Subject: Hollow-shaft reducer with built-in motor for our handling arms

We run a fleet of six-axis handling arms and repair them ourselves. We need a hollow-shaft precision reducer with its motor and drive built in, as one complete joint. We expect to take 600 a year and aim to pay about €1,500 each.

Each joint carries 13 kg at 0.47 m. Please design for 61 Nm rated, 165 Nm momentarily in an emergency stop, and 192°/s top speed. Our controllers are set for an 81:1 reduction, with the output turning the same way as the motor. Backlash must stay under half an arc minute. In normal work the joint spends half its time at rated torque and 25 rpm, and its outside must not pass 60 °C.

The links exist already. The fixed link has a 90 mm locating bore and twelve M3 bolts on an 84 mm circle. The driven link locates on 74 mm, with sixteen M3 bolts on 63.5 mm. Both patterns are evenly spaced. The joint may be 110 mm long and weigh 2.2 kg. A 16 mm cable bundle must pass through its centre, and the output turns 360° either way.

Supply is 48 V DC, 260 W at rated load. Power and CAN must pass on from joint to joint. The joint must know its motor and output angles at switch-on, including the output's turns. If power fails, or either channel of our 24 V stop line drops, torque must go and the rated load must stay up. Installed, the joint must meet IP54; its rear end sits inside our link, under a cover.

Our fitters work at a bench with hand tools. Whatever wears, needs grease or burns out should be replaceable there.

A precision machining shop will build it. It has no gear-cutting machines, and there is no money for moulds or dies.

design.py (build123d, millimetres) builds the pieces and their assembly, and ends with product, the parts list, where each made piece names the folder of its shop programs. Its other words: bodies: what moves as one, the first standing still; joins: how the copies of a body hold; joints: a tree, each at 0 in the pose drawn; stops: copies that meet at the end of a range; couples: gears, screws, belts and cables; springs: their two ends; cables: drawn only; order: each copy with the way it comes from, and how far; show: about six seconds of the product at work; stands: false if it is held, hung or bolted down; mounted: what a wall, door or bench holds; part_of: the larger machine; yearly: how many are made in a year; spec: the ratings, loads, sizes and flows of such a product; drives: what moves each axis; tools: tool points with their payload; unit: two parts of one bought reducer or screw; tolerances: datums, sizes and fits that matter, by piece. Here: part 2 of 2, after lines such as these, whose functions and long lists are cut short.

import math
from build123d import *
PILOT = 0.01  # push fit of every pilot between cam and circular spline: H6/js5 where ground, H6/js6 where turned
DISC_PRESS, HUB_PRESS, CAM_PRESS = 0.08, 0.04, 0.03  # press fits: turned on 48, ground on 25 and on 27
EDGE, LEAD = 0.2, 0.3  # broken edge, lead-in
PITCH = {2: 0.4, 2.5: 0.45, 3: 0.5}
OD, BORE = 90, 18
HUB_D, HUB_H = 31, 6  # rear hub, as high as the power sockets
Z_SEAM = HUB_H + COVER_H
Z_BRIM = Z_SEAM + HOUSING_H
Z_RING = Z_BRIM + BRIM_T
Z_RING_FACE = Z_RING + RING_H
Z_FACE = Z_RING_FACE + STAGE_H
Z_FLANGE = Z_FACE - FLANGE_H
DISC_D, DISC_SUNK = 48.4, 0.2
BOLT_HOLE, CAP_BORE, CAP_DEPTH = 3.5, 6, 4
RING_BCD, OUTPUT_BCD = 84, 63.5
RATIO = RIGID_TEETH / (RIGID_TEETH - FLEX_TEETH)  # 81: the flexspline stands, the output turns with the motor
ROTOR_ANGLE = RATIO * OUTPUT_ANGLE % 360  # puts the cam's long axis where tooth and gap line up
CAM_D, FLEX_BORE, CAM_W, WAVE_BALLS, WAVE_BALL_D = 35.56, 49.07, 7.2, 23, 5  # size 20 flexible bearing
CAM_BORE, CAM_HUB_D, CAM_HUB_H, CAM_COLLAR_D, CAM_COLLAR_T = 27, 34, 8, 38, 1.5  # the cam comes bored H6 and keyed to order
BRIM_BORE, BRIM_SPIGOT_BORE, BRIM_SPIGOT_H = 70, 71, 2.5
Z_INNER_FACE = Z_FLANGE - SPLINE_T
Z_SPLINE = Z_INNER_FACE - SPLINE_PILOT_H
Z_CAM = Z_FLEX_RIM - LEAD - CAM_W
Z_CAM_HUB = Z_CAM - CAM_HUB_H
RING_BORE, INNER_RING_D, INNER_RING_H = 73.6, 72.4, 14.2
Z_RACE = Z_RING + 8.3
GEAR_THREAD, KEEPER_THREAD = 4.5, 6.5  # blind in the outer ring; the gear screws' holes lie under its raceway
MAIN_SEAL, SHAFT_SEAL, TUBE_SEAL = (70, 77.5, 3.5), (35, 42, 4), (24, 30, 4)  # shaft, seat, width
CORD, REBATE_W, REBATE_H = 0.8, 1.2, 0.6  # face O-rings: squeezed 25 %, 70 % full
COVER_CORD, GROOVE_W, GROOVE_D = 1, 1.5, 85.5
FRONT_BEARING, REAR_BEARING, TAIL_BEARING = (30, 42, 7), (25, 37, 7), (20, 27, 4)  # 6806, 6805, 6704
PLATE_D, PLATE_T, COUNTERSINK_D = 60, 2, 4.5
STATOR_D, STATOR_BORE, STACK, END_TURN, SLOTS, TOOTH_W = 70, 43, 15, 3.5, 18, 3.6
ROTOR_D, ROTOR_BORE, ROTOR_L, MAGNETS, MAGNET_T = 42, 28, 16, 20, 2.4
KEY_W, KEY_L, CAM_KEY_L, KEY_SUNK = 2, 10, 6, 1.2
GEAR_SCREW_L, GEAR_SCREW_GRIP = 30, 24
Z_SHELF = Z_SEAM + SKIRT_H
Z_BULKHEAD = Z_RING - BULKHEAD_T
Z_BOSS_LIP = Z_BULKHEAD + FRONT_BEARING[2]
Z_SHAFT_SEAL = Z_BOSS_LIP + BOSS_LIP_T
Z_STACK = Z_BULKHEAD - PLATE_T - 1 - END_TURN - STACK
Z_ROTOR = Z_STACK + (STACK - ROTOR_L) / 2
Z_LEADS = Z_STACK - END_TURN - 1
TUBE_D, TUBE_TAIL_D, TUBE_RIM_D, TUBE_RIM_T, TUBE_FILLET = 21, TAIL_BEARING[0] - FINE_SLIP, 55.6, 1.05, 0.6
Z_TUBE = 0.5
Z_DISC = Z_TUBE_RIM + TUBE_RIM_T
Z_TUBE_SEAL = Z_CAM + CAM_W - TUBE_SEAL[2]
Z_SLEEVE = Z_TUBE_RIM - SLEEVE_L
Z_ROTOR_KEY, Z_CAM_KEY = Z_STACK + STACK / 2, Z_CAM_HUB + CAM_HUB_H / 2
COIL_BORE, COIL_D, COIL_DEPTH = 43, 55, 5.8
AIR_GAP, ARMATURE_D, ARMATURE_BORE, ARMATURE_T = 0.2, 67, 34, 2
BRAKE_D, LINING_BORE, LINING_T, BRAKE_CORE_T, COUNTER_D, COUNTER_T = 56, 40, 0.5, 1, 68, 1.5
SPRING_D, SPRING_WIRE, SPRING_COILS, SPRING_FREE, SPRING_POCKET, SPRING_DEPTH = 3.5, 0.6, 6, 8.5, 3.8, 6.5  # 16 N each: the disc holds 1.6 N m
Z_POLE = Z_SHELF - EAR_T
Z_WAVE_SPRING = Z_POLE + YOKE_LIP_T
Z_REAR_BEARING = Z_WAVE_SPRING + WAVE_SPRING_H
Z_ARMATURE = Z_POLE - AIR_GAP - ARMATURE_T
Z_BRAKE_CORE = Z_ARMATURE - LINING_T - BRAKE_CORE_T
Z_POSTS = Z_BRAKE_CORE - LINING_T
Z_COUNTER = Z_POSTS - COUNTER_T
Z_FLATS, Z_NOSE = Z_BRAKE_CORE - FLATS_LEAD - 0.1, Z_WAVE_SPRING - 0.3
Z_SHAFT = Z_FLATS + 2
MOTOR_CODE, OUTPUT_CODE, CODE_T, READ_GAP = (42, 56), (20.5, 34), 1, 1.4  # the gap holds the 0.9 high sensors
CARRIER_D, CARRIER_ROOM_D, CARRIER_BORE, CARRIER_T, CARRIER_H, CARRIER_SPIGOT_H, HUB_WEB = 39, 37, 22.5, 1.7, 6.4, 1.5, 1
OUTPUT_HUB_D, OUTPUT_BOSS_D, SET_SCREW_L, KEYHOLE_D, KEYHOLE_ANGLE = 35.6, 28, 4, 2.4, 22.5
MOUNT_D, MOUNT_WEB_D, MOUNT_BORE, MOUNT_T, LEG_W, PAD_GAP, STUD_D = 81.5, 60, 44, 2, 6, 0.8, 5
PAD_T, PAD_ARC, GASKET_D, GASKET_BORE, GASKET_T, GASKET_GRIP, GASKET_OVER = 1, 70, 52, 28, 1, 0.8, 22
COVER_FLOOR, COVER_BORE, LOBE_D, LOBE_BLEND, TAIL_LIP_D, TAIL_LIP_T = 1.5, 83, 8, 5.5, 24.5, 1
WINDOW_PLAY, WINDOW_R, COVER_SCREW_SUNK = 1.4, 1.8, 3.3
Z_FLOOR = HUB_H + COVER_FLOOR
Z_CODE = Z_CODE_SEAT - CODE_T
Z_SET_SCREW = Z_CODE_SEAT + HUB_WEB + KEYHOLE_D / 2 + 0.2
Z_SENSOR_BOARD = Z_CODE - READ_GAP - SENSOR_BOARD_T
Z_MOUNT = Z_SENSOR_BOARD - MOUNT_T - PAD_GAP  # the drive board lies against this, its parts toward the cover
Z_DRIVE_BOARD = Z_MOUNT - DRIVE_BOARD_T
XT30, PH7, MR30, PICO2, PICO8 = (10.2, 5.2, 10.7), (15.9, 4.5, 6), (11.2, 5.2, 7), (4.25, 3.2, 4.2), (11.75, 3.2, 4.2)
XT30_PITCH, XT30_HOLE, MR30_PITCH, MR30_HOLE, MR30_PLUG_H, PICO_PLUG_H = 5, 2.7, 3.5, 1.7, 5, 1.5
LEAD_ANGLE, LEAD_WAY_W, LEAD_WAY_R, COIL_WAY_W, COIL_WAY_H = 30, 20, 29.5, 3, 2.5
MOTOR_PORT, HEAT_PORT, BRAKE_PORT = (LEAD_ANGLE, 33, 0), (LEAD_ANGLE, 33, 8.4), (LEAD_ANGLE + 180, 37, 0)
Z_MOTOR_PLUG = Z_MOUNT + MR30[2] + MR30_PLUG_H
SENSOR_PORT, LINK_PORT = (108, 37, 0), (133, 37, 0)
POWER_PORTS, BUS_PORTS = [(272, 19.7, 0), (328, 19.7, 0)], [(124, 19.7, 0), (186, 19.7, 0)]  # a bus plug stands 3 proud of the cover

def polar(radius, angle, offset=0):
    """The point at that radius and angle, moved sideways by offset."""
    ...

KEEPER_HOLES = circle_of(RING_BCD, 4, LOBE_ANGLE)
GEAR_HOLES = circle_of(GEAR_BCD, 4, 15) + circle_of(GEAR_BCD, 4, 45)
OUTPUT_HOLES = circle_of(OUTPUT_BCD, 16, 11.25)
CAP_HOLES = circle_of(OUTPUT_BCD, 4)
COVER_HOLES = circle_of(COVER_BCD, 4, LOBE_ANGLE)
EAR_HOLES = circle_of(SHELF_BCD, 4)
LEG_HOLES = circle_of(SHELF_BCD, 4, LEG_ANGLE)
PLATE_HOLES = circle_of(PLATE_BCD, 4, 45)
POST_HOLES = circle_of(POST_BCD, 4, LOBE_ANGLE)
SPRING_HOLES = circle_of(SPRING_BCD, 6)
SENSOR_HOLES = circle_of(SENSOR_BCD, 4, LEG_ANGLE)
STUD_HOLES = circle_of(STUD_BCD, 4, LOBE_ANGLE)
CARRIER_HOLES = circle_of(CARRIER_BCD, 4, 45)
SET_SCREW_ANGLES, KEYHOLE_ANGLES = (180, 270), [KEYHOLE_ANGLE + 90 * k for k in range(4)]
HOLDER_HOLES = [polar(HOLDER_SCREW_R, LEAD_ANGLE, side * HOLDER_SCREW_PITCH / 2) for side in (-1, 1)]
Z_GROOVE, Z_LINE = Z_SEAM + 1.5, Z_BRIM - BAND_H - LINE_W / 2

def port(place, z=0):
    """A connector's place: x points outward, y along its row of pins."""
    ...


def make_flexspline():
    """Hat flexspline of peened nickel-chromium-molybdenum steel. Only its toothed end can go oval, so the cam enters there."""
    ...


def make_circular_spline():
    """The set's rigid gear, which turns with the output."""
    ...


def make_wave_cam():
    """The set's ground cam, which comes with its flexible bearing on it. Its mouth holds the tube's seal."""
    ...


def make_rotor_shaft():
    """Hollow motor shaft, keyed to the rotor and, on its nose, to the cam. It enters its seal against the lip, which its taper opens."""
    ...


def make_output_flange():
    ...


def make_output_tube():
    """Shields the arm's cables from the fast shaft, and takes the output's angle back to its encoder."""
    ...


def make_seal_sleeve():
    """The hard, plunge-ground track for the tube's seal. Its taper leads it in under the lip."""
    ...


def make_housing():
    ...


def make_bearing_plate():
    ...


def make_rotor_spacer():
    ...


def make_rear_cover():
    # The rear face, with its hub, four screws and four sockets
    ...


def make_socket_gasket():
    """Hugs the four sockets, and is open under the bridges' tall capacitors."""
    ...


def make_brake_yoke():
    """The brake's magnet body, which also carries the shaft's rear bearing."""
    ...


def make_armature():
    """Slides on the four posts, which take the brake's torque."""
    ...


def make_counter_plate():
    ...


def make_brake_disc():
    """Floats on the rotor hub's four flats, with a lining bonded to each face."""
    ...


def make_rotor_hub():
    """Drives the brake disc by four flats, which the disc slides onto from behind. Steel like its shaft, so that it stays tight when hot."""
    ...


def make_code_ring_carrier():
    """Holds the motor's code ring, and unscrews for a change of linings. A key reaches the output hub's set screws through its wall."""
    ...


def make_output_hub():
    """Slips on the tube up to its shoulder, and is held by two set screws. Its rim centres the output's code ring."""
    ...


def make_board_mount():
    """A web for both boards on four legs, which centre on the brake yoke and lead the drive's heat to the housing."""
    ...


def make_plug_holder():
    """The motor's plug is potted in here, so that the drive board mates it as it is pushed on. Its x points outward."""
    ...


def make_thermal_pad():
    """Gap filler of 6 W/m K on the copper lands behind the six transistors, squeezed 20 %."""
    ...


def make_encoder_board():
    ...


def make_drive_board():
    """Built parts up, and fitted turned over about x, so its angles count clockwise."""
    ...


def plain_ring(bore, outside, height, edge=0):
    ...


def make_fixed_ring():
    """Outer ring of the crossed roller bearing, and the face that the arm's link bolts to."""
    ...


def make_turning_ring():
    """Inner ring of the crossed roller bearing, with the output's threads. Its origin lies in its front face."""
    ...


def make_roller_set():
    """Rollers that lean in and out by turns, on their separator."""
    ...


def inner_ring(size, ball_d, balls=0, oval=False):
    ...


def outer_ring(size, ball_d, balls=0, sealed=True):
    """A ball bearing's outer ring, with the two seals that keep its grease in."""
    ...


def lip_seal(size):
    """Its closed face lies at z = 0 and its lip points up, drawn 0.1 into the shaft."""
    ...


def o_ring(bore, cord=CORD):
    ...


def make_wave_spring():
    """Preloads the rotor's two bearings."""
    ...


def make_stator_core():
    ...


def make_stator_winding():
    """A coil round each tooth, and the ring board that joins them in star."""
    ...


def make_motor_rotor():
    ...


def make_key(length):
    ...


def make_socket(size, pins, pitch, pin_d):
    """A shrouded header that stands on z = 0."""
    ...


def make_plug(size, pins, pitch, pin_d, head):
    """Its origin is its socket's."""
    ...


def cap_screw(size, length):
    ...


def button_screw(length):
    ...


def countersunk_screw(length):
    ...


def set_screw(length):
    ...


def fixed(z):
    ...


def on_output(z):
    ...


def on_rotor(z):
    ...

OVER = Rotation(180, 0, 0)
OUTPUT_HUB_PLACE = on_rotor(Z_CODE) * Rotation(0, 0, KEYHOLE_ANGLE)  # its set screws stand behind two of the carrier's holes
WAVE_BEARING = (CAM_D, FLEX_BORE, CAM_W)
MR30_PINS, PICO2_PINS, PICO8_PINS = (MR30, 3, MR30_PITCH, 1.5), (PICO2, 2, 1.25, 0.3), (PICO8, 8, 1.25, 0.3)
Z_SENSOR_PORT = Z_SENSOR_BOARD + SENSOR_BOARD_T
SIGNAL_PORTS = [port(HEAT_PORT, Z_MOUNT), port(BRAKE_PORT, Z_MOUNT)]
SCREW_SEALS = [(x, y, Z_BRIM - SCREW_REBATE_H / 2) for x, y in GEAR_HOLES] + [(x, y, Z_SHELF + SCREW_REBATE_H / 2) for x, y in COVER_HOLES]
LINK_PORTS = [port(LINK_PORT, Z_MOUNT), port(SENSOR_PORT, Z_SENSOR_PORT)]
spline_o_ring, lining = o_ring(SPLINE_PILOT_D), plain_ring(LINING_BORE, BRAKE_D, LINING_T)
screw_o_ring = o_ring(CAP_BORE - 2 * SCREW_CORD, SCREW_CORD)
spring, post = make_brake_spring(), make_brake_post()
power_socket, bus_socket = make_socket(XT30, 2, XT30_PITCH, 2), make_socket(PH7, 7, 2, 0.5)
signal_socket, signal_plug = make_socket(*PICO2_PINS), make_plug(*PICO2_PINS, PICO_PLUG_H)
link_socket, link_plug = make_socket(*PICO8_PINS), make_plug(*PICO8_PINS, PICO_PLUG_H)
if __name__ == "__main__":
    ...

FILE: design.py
    m3x12, m3x30 = cap_screw(3, 12), cap_screw(3, GEAR_SCREW_L)
    m25x8, m25x12, m25x25, m2x3, m2x4 = cap_screw(2.5, 8), cap_screw(2.5, 12), cap_screw(2.5, 25), cap_screw(2, 3), cap_screw(2, 4)
    keeper, brake_screw, sunk_screw, hub_screw = button_screw(8), button_screw(10), countersunk_screw(5), set_screw(SET_SCREW_L)
    assembly = Compound(children=[
        fixed(Z_SEAM) * make_housing(),  # Housing-1
        fixed(0) * make_rear_cover(),  # Rear cover-1
        fixed(Z_BRIM) * make_flexspline(),  # Flexspline-1
        fixed(Z_RING) * make_fixed_ring(),  # Main bearing outer ring-1
        fixed(Z_RACE) * make_roller_set(),  # Main bearing rollers-1
        on_output(Z_INNER_FACE) * make_turning_ring(),  # Main bearing inner ring-1
        on_output(Z_SPLINE) * make_circular_spline(),  # Circular spline-1
        on_output(Z_FLANGE) * make_output_flange(),  # Output flange-1
        on_output(Z_TUBE) * make_output_tube(),  # Output tube-1
        on_output(Z_SLEEVE) * make_seal_sleeve(),  # Seal sleeve-1
        on_rotor(Z_SHAFT) * make_rotor_shaft(),  # Rotor shaft-1
        on_rotor(Z_CAM_HUB) * make_wave_cam(),  # Wave cam-1
        on_rotor(Z_CAM_KEY) * Pos(CAM_BORE / 2 - KEY_SUNK, 0) * make_key(CAM_KEY_L),  # Cam key-1
        on_rotor(Z_CAM) * inner_ring(WAVE_BEARING, WAVE_BALL_D, WAVE_BALLS, oval=True),  # Wave bearing inner ring-1
        on_rotor(Z_CAM) * outer_ring(WAVE_BEARING, WAVE_BALL_D, sealed=False),  # Wave bearing outer ring-1
        on_rotor(Z_BULKHEAD) * inner_ring(FRONT_BEARING, 3.5, balls=18),  # Front bearing inner ring-1
        fixed(Z_BULKHEAD) * outer_ring(FRONT_BEARING, 3.5),  # Front bearing outer ring-1
        on_rotor(Z_REAR_BEARING) * inner_ring(REAR_BEARING, 3.5, balls=15),  # Rear bearing inner ring-1
        fixed(Z_REAR_BEARING) * outer_ring(REAR_BEARING, 3.5),  # Rear bearing outer ring-1
        on_output(TAIL_LIP_T) * inner_ring(TAIL_BEARING, 1.8),  # Tail bearing inner ring-1
        fixed(TAIL_LIP_T) * outer_ring(TAIL_BEARING, 1.8, balls=18),  # Tail bearing outer ring-1
        fixed(Z_BULKHEAD) * OVER * make_bearing_plate(),  # Bearing plate-1
        fixed(Z_WAVE_SPRING) * make_wave_spring(),  # Wave spring-1
        fixed(Z_STACK) * make_stator_core(),  # Stator-1
        fixed(Z_STACK) * make_stator_winding(),  # Stator winding-1
        on_rotor(Z_ROTOR) * make_motor_rotor(),  # Motor rotor-1
        on_rotor(Z_ROTOR + ROTOR_L) * make_rotor_spacer(),  # Rotor spacer-1
        on_rotor(Z_ROTOR_KEY) * Pos(ROTOR_BORE / 2 - KEY_SUNK, 0) * make_key(KEY_L),  # Rotor key-1
        fixed(Z_POLE) * make_brake_yoke(),  # Brake yoke-1
        fixed(Z_POLE + 0.3) * plain_ring(COIL_BORE + 0.3, COIL_D - 0.3, COIL_DEPTH - 0.3, 0.5),  # Brake coil-1
        *[Pos(x, y, Z_POLE - AIR_GAP) * spring for x, y in SPRING_HOLES],  # Brake spring
        fixed(Z_ARMATURE) * make_armature(),  # Armature-1
        on_rotor(Z_BRAKE_CORE) * make_brake_disc(),  # Brake disc-1
        *[on_rotor(z) * lining for z in (Z_POSTS, Z_BRAKE_CORE + BRAKE_CORE_T)],  # Brake lining
        *[Pos(x, y, Z_POSTS) * post for x, y in POST_HOLES],  # Brake post
        fixed(Z_COUNTER) * make_counter_plate(),  # Counter plate-1
        on_rotor(Z_FLATS) * make_rotor_hub(),  # Rotor hub-1
        on_rotor(Z_CODE) * make_code_ring_carrier(),  # Code ring carrier-1
        on_rotor(Z_CODE) * plain_ring(*MOTOR_CODE, CODE_T, EDGE),  # Motor code ring-1
        OUTPUT_HUB_PLACE * make_output_hub(),  # Output hub-1
        on_output(Z_CODE) * plain_ring(*OUTPUT_CODE, CODE_T, EDGE),  # Output code ring-1
        fixed(Z_MOUNT) * make_board_mount(),  # Board mount-1
        fixed(Z_SENSOR_BOARD) * make_encoder_board(),  # Encoder board-1
        fixed(Z_MOUNT) * OVER * make_drive_board(),  # Drive board-1
        fixed(Z_MOUNT + (PAD_GAP - PAD_T) / 2) * make_thermal_pad(),  # Thermal pad-1
        fixed(Z_FLOOR) * make_socket_gasket(),  # Socket gasket-1
        *[port(place, Z_DRIVE_BOARD) * OVER * power_socket for place in POWER_PORTS],  # Power socket
        *[port(place, Z_DRIVE_BOARD) * OVER * bus_socket for place in BUS_PORTS],  # Bus socket
        port(MOTOR_PORT, Z_MOUNT) * make_socket(*MR30_PINS),  # Motor socket-1
        port(MOTOR_PORT, Z_MOUNT) * make_plug(*MR30_PINS, MR30_PLUG_H),  # Motor plug-1
        port((LEAD_ANGLE, 0, 0), Z_MOTOR_PLUG) * make_plug_holder(),  # Plug holder-1
        *[place * signal_socket for place in SIGNAL_PORTS],  # Two-way socket
        *[place * signal_plug for place in SIGNAL_PORTS],  # Two-way plug
        *[place * link_socket for place in LINK_PORTS],  # Encoder socket
        *[place * link_plug for place in LINK_PORTS],  # Encoder plug
        fixed(Z_RING_FACE) * OVER * lip_seal(MAIN_SEAL),  # Main seal-1
        fixed(Z_SHAFT_SEAL) * lip_seal(SHAFT_SEAL),  # Shaft seal-1
        on_rotor(Z_TUBE_SEAL) * lip_seal(TUBE_SEAL),  # Tube seal-1
        fixed(Z_BRIM + REBATE_H / 2) * o_ring(BRIM_BORE),  # Housing O-ring-1
        fixed(Z_RING + REBATE_H / 2) * o_ring(RING_BORE),  # Brim O-ring-1
        *[on_output(z) * spline_o_ring for z in (Z_INNER_FACE - REBATE_H / 2, Z_FLANGE + REBATE_H / 2)],  # Spline O-ring
        fixed(Z_GROOVE + GROOVE_W / 2) * o_ring(GROOVE_D - 0.25, COVER_CORD),  # Cover O-ring-1
        *[Pos(x, y, z) * screw_o_ring for x, y, z in SCREW_SEALS],  # Screw O-ring
        *[on_output(Z_FACE - CAP_DEPTH) * Pos(x, y) * m3x12 for x, y in CAP_HOLES],  # Flange screw
        *[Pos(x, y, Z_BRIM - GEAR_SCREW_GRIP) * OVER * m3x30 for x, y in GEAR_HOLES],  # Gear screw
        *[Pos(x, y, HUB_H + COVER_SCREW_SUNK) * OVER * m3x30 for x, y in COVER_HOLES],  # Cover screw
        *[Pos(x, y, Z_BRIM) * OVER * keeper for x, y in KEEPER_HOLES],  # Brim screw
        *[Pos(x, y, Z_BULKHEAD - PLATE_T) * OVER * sunk_screw for x, y in PLATE_HOLES],  # Plate screw
        *[on_rotor(Z_FLATS - CARRIER_T) * Pos(x, y) * OVER * sunk_screw for x, y in CARRIER_HOLES],  # Carrier screw
        *[OUTPUT_HUB_PLACE * port((angle, TUBE_TAIL_D / 2 + SET_SCREW_L, 0), Z_SET_SCREW - Z_CODE) * Rotation(0, 90, 0) * hub_screw for angle in SET_SCREW_ANGLES],  # Hub set screw
        *[Pos(x, y, Z_POLE) * OVER * m25x8 for x, y in EAR_HOLES],  # Yoke screw
        *[Pos(x, y, Z_MOTOR_PLUG) * OVER * m25x12 for x, y in HOLDER_HOLES],  # Holder screw
        *[Pos(x, y, Z_COUNTER) * OVER * brake_screw for x, y in POST_HOLES],  # Brake screw
        *[Pos(x, y, Z_MOUNT + PAD_GAP) * OVER * m25x25 for x, y in LEG_HOLES],  # Mount screw
        *[Pos(x, y, Z_SENSOR_PORT) * m2x3 for x, y in SENSOR_HOLES],  # Encoder board screw
        *[Pos(x, y, Z_DRIVE_BOARD) * OVER * m2x4 for x, y in STUD_HOLES],  # Drive board screw
    ])


def copies(piece, count):
    return [f"{piece}-{k + 1}" for k in range(count)]


def rings(bearing):
    return [f"{bearing} inner ring-1", f"{bearing} outer ring-1"]


def made(folder, material, finish):
    return {"folder": folder, "material": material, "finish": finish}


def bought(name, grams, material="steel", finish="steel", **more):
    return {"bought": name, "grams": grams, "material": material, "finish": finish, **more}


def tapped(places, size, start, end):
    return [{"male": False, "d": size, "pitch": PITCH[size], "from": [x, y, start], "to": [x, y, end]} for x, y in places]


def skin(diameter, z, datum):
    """A point on a round face, in a piece whose origin lies at the height datum."""
    return [*polar(diameter / 2, LEAD_ANGLE + 90), z - datum]


def fit(diameter, z, datum, size, **more):
    return {"at": skin(diameter, z, datum), "size": size, **more}


def radially(name, angle, travel):
    return {"put": [name], "from": [*polar(1, angle), 0], "travel": travel}


def front(*names, travel=40):
    return {"put": list(names), "from": [0, 0, 1], "travel": travel}


def rear(*names, travel=60):
    return {"put": list(names), "from": [0, 0, -1], "travel": travel}


def plugged(name, place):
    """From the side, between the drive board and the housing's rim, then down into its socket."""
    return {"put": [name], "path": [[0, 0, 0.6 * PICO2[2]], [*polar(20, place[0]), 0]]}


def group(name, first, *steps):
    return {"group": name, "steps": [{"put": first}, *steps]}


def spot(place, z, radius=None, offset=None):
    return [*polar(radius or place[1], place[0], place[2] if offset is None else offset), z]


def lead(diameter, colour, *points):
    return {"d": diameter, "finish": f"{colour} plastic", "through": [["frame", at, way] for at, way in points]}


UP, DOWN = [0, 0, 1], [0, 0, -1]
AL6061, AL7075, CRMO, MILD = "aluminium 6061-T6", "aluminium 7075-T6", "alloy steel 42CrMo4", "mild steel S235"
MAIN_BEARING = "crossed roller bearing 56x90x16, sold with the size 20 hat gears"
GEAR_SET = "strain wave gear set, size 20 hat type, ratio 80, high torque, matched"
FRONT_BALLS, REAR_BALLS = "ball bearing 6806-2RZ, 30x42x7, greased for life", "ball bearing 6805-2RZ, 25x37x7, greased for life"
MOTOR = "frameless motor 70x15, 48 V, 1.1 Nm rated, 3 Nm peak, 2600 rpm, with thermistor"
PICO2_PAIR, PICO8_PAIR = "Molex PicoBlade connector, 2 ways, 1 A", "Molex PicoBlade connector, 8 ways, 1 A"
Z_PICO_TOP = Z_MOUNT + PICO2[2] + PICO_PLUG_H
Z_COIL_LEAD = Z_POLE + COIL_WAY_H / 2
LINK_MIDDLE = ((SENSOR_PORT[0] + LINK_PORT[0]) / 2, LINK_PORT[1] + 0.5, 0)

product = {
    "name": "Hollow-shaft strain wave joint actuator",
    "yearly": 600,
    "part_of": "robot arm",
    "stands": False,
    "mounted": ["Main bearing outer ring-1", "Housing-1"],
    "pieces": {
        "Housing": made("housing", AL6061, "aluminium"),
        "Rear cover": made("rear_cover", AL6061, "aluminium"),
        "Output flange": made("output_flange", AL7075, "aluminium"),
        "Output tube": made("output_tube", AL6061, "aluminium"),
        "Seal sleeve": made("seal_sleeve", "bearing steel 100Cr6", "steel"),
        "Rotor shaft": made("rotor_shaft", CRMO, "blackened steel"),
        "Bearing plate": made("bearing_plate", "aluminium 5052-H32", "aluminium"),
        "Rotor spacer": made("rotor_spacer", AL6061, "aluminium"),
        "Brake yoke": made("brake_yoke", MILD, "zinc steel"),
        "Armature": made("armature", MILD, "nickel"),
        "Counter plate": made("counter_plate", MILD, "nickel"),
        "Brake disc": made("brake_disc", "stainless steel 304", "stainless steel"),
        "Brake post": made("brake_post", "stainless steel 303", "stainless steel"),
        "Brake spring": made("brake_spring", "spring steel", "steel"),
        "Rotor hub": made("rotor_hub", CRMO, "blackened steel"),
        "Code ring carrier": made("code_ring_carrier", AL6061, "aluminium"),
        "Output hub": made("output_hub", AL6061, "aluminium"),
        "Board mount": made("board_mount", AL6061, "aluminium"),
        "Plug holder": made("plug_holder", "PA12", "white plastic"),
        "Encoder board": made("encoder_board", "FR4", "green plastic"),
        "Drive board": made("drive_board", "FR4", "green plastic"),
        "Thermal pad": made("thermal_pad", "silicone", "#7fa6c8 plastic"),
        "Socket gasket": made("socket_gasket", "rubber EPDM", "black rubber"),
        "Main bearing outer ring": bought(MAIN_BEARING, 205, finish="chrome",
                                          threads=tapped(GEAR_HOLES, 3, 0, GEAR_THREAD) + tapped(KEEPER_HOLES, 2.5, 0, KEEPER_THREAD)),
        "Main bearing inner ring": bought(MAIN_BEARING, 150, threads=tapped(OUTPUT_HOLES + CAP_HOLES, 3, 0, -6)),
        "Main bearing rollers": bought(MAIN_BEARING, 19),
        "Flexspline": bought(GEAR_SET, 65),
        "Circular spline": bought(GEAR_SET, 67, finish="blackened steel"),
        "Wave cam": bought(GEAR_SET, 43),
        "Wave bearing inner ring": bought(GEAR_SET, 22),
        "Wave bearing outer ring": bought(GEAR_SET, 11),
        "Front bearing inner ring": bought(FRONT_BALLS, 13),
        "Front bearing outer ring": bought(FRONT_BALLS, 13),
        "Rear bearing inner ring": bought(REAR_BALLS, 11),
        "Rear bearing outer ring": bought(REAR_BALLS, 11),
        "Tail bearing inner ring": bought("ball bearing 6704-2RS, 20x27x4", 3),
        "Tail bearing outer ring": bought("ball bearing 6704-2RS, 20x27x4", 3),
        "Wave spring": bought("wave spring washer 32.6x36.6x0.4, four waves, 2.4 free, 42 N at 1.5", 0.7),
        "Stator": bought(MOTOR, 143, finish="dark grey paint"),
        "Stator winding": bought(MOTOR, 80, "copper", "copper"),
        "Motor rotor": bought(MOTOR, 87, finish="nickel"),
        "Rotor key": bought("parallel key DIN 6885 A 2x2x10", 0.3),
        "Cam key": bought("parallel key DIN 6885 A 2x2x6", 0.2),
        "Brake coil": bought("potted coil 43.3x54.7x5.5, 24 V 10 W", 28, "copper", "copper"),
        "Brake lining": bought("friction lining ring 40x56x0.5", 1.2, "bakelite", "#5a4632 plastic"),
        "Motor code ring": bought("magnetic nonius code ring 42x56x1, 64/63 pole pairs of 1.28", 4, "plastic", "#3a3230 plastic"),
        "Output code ring": bought("magnetic nonius code ring 20.5x34x1, 32/31 pole pairs of 1.5", 2, "plastic", "#3a3230 plastic"),
        "Power socket": bought("AMASS XT30UPB-M connector, 15 A", 1, "PA6", "yellow plastic"),
        "Bus socket": bought("JST B7B-PH-K connector, 2 A", 0.4, "PA6", "white plastic"),
        "Motor socket": bought("AMASS MR30 connector, 15 A", 1, "PA6", "yellow plastic"),
        "Motor plug": bought("AMASS MR30 connector, 15 A", 1.2, "PA6", "yellow plastic"),
        "Two-way socket": bought(PICO2_PAIR, 0.1, "PA6", "white plastic"),
        "Two-way plug": bought(PICO2_PAIR, 0.1, "PA6", "white plastic"),
        "Encoder socket": bought(PICO8_PAIR, 0.2, "PA6", "white plastic"),
        "Encoder plug": bought(PICO8_PAIR, 0.2, "PA6", "white plastic"),
        "Main seal": bought("metal-cased lip seal 70x77.5x3.5, sold with the main bearing", 6, "rubber NBR", "stainless steel"),
        "Shaft seal": bought("lip seal 35x42x4", 3, "rubber NBR", "black rubber"),
        "Tube seal": bought("lip seal 24x30x4", 2, "rubber NBR", "black rubber"),
        "Housing O-ring": {"bought": "ORING 70x0.8", "material": "rubber NBR"},
        "Brim O-ring": {"bought": "ORING 73x0.8", "material": "rubber NBR"},  # stretched onto its pilot
        "Spline O-ring": {"bought": "ORING 56x0.8", "material": "rubber NBR"},
        "Cover O-ring": {"bought": "ORING 85x1", "material": "rubber NBR"},
        "Screw O-ring": {"bought": "ORING 4x1", "material": "rubber NBR"},
        # Every screw is set with medium threadlocker, and the gear's room is greased
        "Flange screw": {"bought": "ISO4762 M3x12", "finish": "zinc steel"},
        "Gear screw": {"bought": "ISO4762 M3x30"},
        "Cover screw": {"bought": "ISO4762 M3x30", "finish": "zinc steel"},
        "Brim screw": {"bought": "ISO7380 M2.5x8", "finish": "blackened steel"},
        "Plate screw": {"bought": "ISO10642 M2x5"},
        "Carrier screw": {"bought": "ISO10642 M2x5"},
        "Hub set screw": {"bought": "ISO4026 M2x4"},
        "Yoke screw": {"bought": "ISO4762 M2.5x8"},
        "Holder screw": {"bought": "ISO4762 M2.5x12"},
        "Brake screw": {"bought": "ISO7380 M2.5x10"},
        "Mount screw": {"bought": "ISO4762 M2.5x25"},
        "Encoder board screw": {"bought": "ISO4762 M2x3"},
        "Drive board screw": {"bought": "ISO4762 M2x4"},
    },
    "bodies": {
        "frame": ["Housing-1"],
        "output": ["Output flange-1", "Output tube-1", "Circular spline-1", "Main bearing inner ring-1", "Tail bearing inner ring-1",
                   "Seal sleeve-1", "Output hub-1", "Output code ring-1", *copies("Spline O-ring", 2), *copies("Flange screw", 4),
                   *copies("Hub set screw", 2)],
        "rotor": ["Rotor shaft-1", "Motor rotor-1", "Rotor key-1", "Rotor spacer-1", "Wave cam-1", "Cam key-1", *rings("Wave bearing"),
                  "Tube seal-1", "Front bearing inner ring-1", "Rear bearing inner ring-1", "Rotor hub-1", "Code ring carrier-1",
                  "Motor code ring-1", "Brake disc-1", *copies("Brake lining", 2), *copies("Carrier screw", 4)],
        "armature": ["Armature-1"],
    },
    "joins": [
        ["Stator-1", "Housing-1", "glue"],
        ["Motor rotor-1", "Rotor shaft-1", "glue"],
        ["Wave cam-1", "Rotor shaft-1", "press"],  # holds 1.5 kN, against 260 N of thrust from the gear at peak torque
        ["Front bearing inner ring-1", "Rotor shaft-1", "press"],
        ["Rear bearing inner ring-1", "Rotor shaft-1", "press"],
        ["Tail bearing outer ring-1", "Rear cover-1", "glue"],  # it comes off with the cover: its inner ring only slips on the tube
        ["Rotor hub-1", "Rotor shaft-1", "press"],
        ["Seal sleeve-1", "Output tube-1", "glue"],  # the retaining compound also seals its seat
        ["Output tube-1", "Output flange-1", "press"],
        ["Main seal-1", "Main bearing outer ring-1", "press"],
        ["Shaft seal-1", "Housing-1", "press"],
        ["Tube seal-1", "Wave cam-1", "press"],
        ["Brake coil-1", "Brake yoke-1", "glue"],
        ["Motor plug-1", "Plug holder-1", "glue"],
        ["Motor code ring-1", "Code ring carrier-1", "glue"],
        ["Output code ring-1", "Output hub-1", "glue"],
        ["Socket gasket-1", "Rear cover-1", "glue"],  # self-adhesive
        ["Thermal pad-1", "Board mount-1", "glue"],  # self-adhesive
        *[[lining, "Brake disc-1", "glue"] for lining in copies("Brake lining", 2)],
        *[[socket, "Drive board-1", "solder"] for socket in
          (*copies("Power socket", 2), *copies("Bus socket", 2), *copies("Two-way socket", 2), "Motor socket-1", "Encoder socket-1")],
        ["Encoder socket-2", "Encoder board-1", "solder"],
    ],
    "joints": [
        {"name": "output", "type": "hinge", "on": "frame", "moves": "output", "at": [0, 0, Z_RACE], "axis": UP, "range": [-360, 360]},
        {"name": "rotor", "type": "hinge", "on": "frame", "moves": "rotor", "at": [0, 0, Z_BULKHEAD], "axis": UP},
        {"name": "brake", "type": "slide", "on": "frame", "moves": "armature", "at": [0, 0, Z_ARMATURE], "axis": UP, "range": [0, AIR_GAP]},
    ],
    "stops": [
        {"joint": "brake", "at": 0, "between": ["Armature-1", "Brake lining-2"]},
        {"joint": "brake", "at": AIR_GAP, "between": ["Armature-1", "Brake yoke-1"]},
    ],
    # The wave generator drives the circular spline through the flexspline's teeth, which stand with the frame.
    "couples": [{"follows": "rotor", "drive": "output", "ratio": RATIO, "between": ["Wave bearing outer ring-1", "Circular spline-1"], "unit": True}],
    # 1.1 and 3 N m at the motor, times 81, at 70 % efficiency. Rated torque holds to 25 rpm; the top speed of 32 rpm is 2592 rpm at the motor.
    # 61 N m is the gear set's limit for the average. 165 N m is its momentary limit, kept for emergency stops of 1 s at most;
    # the controller holds everyday starts and stops to the set's 96 N m.
    # At rated torque and 25 rpm the joint loses 95 W. Bolted to its links it sheds about 55 W at 60 C, so that point has a duty of 55 %;
    # the controller derates by the winding's and the bridges' thermistors.
    "drives": [{"joint": "output", "by": ["Stator-1", "Motor rotor-1"], "rated": 61, "peak": 165, "speed": 192, "brake": True}],
    # 13 kg on a link of 0.47 m is the rated torque, and 96 N m leaves 10 rad/s2 to speed up load and rotor.
    "tools": [{"on": "Output flange-1", "at": [0, 0, Z_FACE], "payload_kg": 13}],
    "springs": [{"copy": f"Brake spring-{k + 1}", "from": ["frame", [x, y, Z_POLE + SPRING_DEPTH]], "to": ["armature", [x, y, Z_POLE - AIR_GAP]]}
                for k, (x, y) in enumerate(SPRING_HOLES)],
    # Rails, all on the drive board:
    #   48 V, 5.5 A rated and 11 A peak, from either XT30 socket; the other feeds the next joint. A 54 V diode clamps surges.
    #   The fuse and the braking resistor belong to the arm's supply.
    #   12 V, 0.3 A, stepped down from 48 V; it reaches the gate drivers only through both safe torque off switches.
    #   5 V, 0.3 A, stepped down from 12 V, for the encoders through a resettable fuse; 3.3 V, 0.1 A, from 5 V, for controller, amplifiers and CAN.
    #   3.6 V, 30 uA, from the back-up cell in the arm's base, on the seventh way of the bus sockets, for the turn counter alone.
    # Motor: three half bridges of 100 V, 14 mOhm transistors -> MR30 plug -> three 0.75 mm2 leads; 5.5 A rms rated, 15 A rms peak.
    # Thermistors: the controller's ADC <- two-way plug 1 for the winding, and one on the board beside the bridges.
    # Brake: 48 V for 0.1 s to pull in, then chopped to 7 V -> two-way plug 2. The coil lies between a high-side and a low-side switch.
    #   Each needs both stop channels and a high output of the controller, so the brake closes if any rail or the controller fails.
    # Encoders: 5 V, back-up and SPI -> eight-way lead -> the two sensors and the output's turn counter on the encoder board.
    # Stop: two 24 V inputs on the bus sockets; losing either one unpowers the bridges and opens both ends of the brake's coil.
    "cables": [
        *[lead(1.8, colour, (spot(MOTOR_PORT, Z_LEADS, offset=k * MR30_PITCH), DOWN),
               (spot(MOTOR_PORT, Z_MOTOR_PLUG, offset=k * MR30_PITCH), DOWN))
          for k, colour in ((-1, "red"), (0, "yellow"), (1, "blue"))],
        lead(1, "white", (spot(HEAT_PORT, Z_LEADS), DOWN), (spot(HEAT_PORT, Z_PICO_TOP), DOWN)),
        lead(1.2, "black", (spot(BRAKE_PORT, Z_COIL_LEAD, COIL_D / 2 - 0.15), [*polar(1, BRAKE_PORT[0]), 0]),
             (spot(BRAKE_PORT, Z_COIL_LEAD, BRAKE_PORT[1] - 4.5), [*polar(1, BRAKE_PORT[0]), 0]),
             (spot(BRAKE_PORT, Z_COIL_LEAD - 4.5), DOWN), (spot(BRAKE_PORT, Z_PICO_TOP), DOWN)),
        lead(1.6, "grey", (spot(SENSOR_PORT, Z_SENSOR_PORT + PICO8[2] + PICO_PLUG_H), UP),
             (spot(LINK_MIDDLE, Z_SHELF - 1.2), [*polar(1, LINK_MIDDLE[0] + 90), 0]), (spot(LINK_PORT, Z_PICO_TOP), DOWN)),
    ],
    "order": [
        {"put": ["Housing-1"]},
        rear(*rings("Front bearing")),
        rear("Bearing plate-1"),
        rear(*copies("Plate screw", 4)),
        front("Shaft seal-1"),
        # The flexspline goes on before the cam, which may enter it only at its toothed end.
        group("main bearing", [*rings("Main bearing"), "Main bearing rollers-1"], front("Main seal-1"), rear("Brim O-ring-1"),
              rear("Flexspline-1"), rear(*copies("Brim screw", 4))),
        front("Housing O-ring-1", *copies("Screw O-ring", 8)),
        front("@main bearing"),
        rear(*copies("Gear screw", 8)),
        rear("Stator-1", "Stator winding-1"),
        group("motor plug", ["Plug holder-1"], rear("Motor plug-1", travel=15)),
        rear("@motor plug"),  # it hangs on the stator's leads, and goes in with it
        rear(*copies("Holder screw", 2)),
        group("wave generator", ["Rotor shaft-1"], radially("Rotor key-1", ROTOR_ANGLE, 15), radially("Cam key-1", ROTOR_ANGLE, 15),
              front("Wave cam-1", *rings("Wave bearing")), front("Tube seal-1")),
        front("@wave generator", travel=80),  # the front bearing's inner ring is backed up from the rear
        rear("Rotor spacer-1"),
        rear("Motor rotor-1"),
        rear(*rings("Rear bearing")),
        rear("Rotor hub-1"),  # bearing and hub are pressed on with the cam's face backed up, which spares the balls
        group("yoke", ["Brake yoke-1"], rear("Brake coil-1"), front("Wave spring-1")),
        rear("@yoke"),
        rear(*copies("Yoke screw", 4)),
        front("Spline O-ring-1"),
        front("Circular spline-1"),  # lowered into mesh while the shaft, which has no brake yet, is turned by its hub
        front("Spline O-ring-2"),
        group("flange", ["Output flange-1"], rear("Output tube-1", travel=20), rear("Seal sleeve-1", travel=100)),
        front("@flange", travel=100),
        front(*copies("Flange screw", 4)),
        # The brake is built in place, so that the hub's flats centre and clock the disc before the springs clamp it.
        rear(*copies("Brake spring", 6)),
        rear("Armature-1"),
        rear(*copies("Brake post", 4)),
        group("lined disc", ["Brake disc-1"], rear("Brake lining-1", travel=10), front("Brake lining-2", travel=10)),
        rear("@lined disc"),
        rear("Counter plate-1"),
        rear(*copies("Brake screw", 4)),
        group("motor scale", ["Code ring carrier-1"], rear("Motor code ring-1")),
        rear("@motor scale"),
        rear(*copies("Carrier screw", 4)),
        group("output scale", ["Output hub-1"], rear("Output code ring-1")),
        rear("@output scale"),
        *[radially(name, ROTOR_ANGLE + KEYHOLE_ANGLE + angle, 40) for name, angle in zip(copies("Hub set screw", 2), SET_SCREW_ANGLES)],
        group("encoder", ["Encoder board-1"], front("Encoder socket-2"), front("Encoder plug-2")),
        group("mount", ["Board mount-1"], front("@encoder"), front(*copies("Encoder board screw", 4))),
        rear("@mount"),
        rear(*copies("Mount screw", 4)),
        rear("Thermal pad-1"),
        group("drive", ["Drive board-1"], rear(*copies("Power socket", 2), *copies("Bus socket", 2)),
              front("Motor socket-1", "Encoder socket-1", *copies("Two-way socket", 2))),
        rear("@drive"),
        rear(*copies("Drive board screw", 4)),
        plugged("Two-way plug-1", HEAT_PORT),

        plugged("Two-way plug-2", BRAKE_PORT),
        plugged("Encoder plug-1", LINK_PORT),
        rear(*copies("Screw O-ring", 12)[8:]),
        group("cover", ["Rear cover-1"], front(*rings("Tail bearing")), front("Socket gasket-1"), front("Cover O-ring-1")),
        rear("@cover"),
        rear(*copies("Cover screw", 4)),
    ],
    # The fits that centre the rigid cam in the gear, and the press fits that alone hold the cam and the output tube.
    "tolerances": {
        "Housing": {"datums": [skin(RING_BORE, Z_BRIM, Z_SEAM), skin(BRIM_BORE - PILOT, Z_BRIM + 1, Z_SEAM)],
                    "features": [fit(BRIM_BORE - PILOT, Z_BRIM + 1, Z_SEAM, "js6"),
                                 fit(FRONT_BEARING[1], Z_BOSS_LIP - 3, Z_SEAM, "H6", position=0.02),
                                 fit(STATOR_D, Z_SHELF + 3, Z_SEAM, "H6", position=0.02)]},
        "Brake yoke": {"features": [fit(STATOR_D - PILOT, Z_SHELF + 3, Z_POLE, "js5"),
                                    fit(REAR_BEARING[1] + PILOT, Z_REAR_BEARING + 3, Z_POLE, "JS6", position=0.01)]},
        "Rotor shaft": {"features": [fit(CAM_BORE + CAM_PRESS, Z_CAM_KEY, Z_SHAFT, "js5")]},
        "Output tube": {"features": [fit(DISC_D + DISC_PRESS, Z_DISC + 1, Z_TUBE, "h7")]},
        "Output flange": {"features": [fit(DISC_D, Z_DISC + 1, Z_FLANGE, "H7")]},
    },
    "show": [
        {"move": {"brake": AIR_GAP}, "seconds": 0.3},
        {"move": {"output": 180}, "seconds": 1.6},
        {"move": {"output": -180}, "seconds": 2.8},
        {"move": {"output": 0}, "seconds": 1.6},
        {"move": {"brake": 0}, "seconds": 0.3},
    ],
    "spec": {
        "size": [OD, OD, Z_FACE],
        "grams": 1800,
        "volts": 48,
        "watts": 260,
        "ip": 54,  # of the drum and the output; the four rear sockets are open types, which the arm's link covers
        "mates": [["Main bearing outer ring-1", f"PCD {RING_BCD}"], ["Output flange-1", f"PCD {OUTPUT_BCD}"]],
        "loads": [{"joint": "output", "newton_metres": 61},
                  {"on": "Output flange-1", "newtons": 130, "way": [1, 0, 0], "at": [0, 0, Z_FACE + 470]}],  # the payload, tilting the flange
    },
}
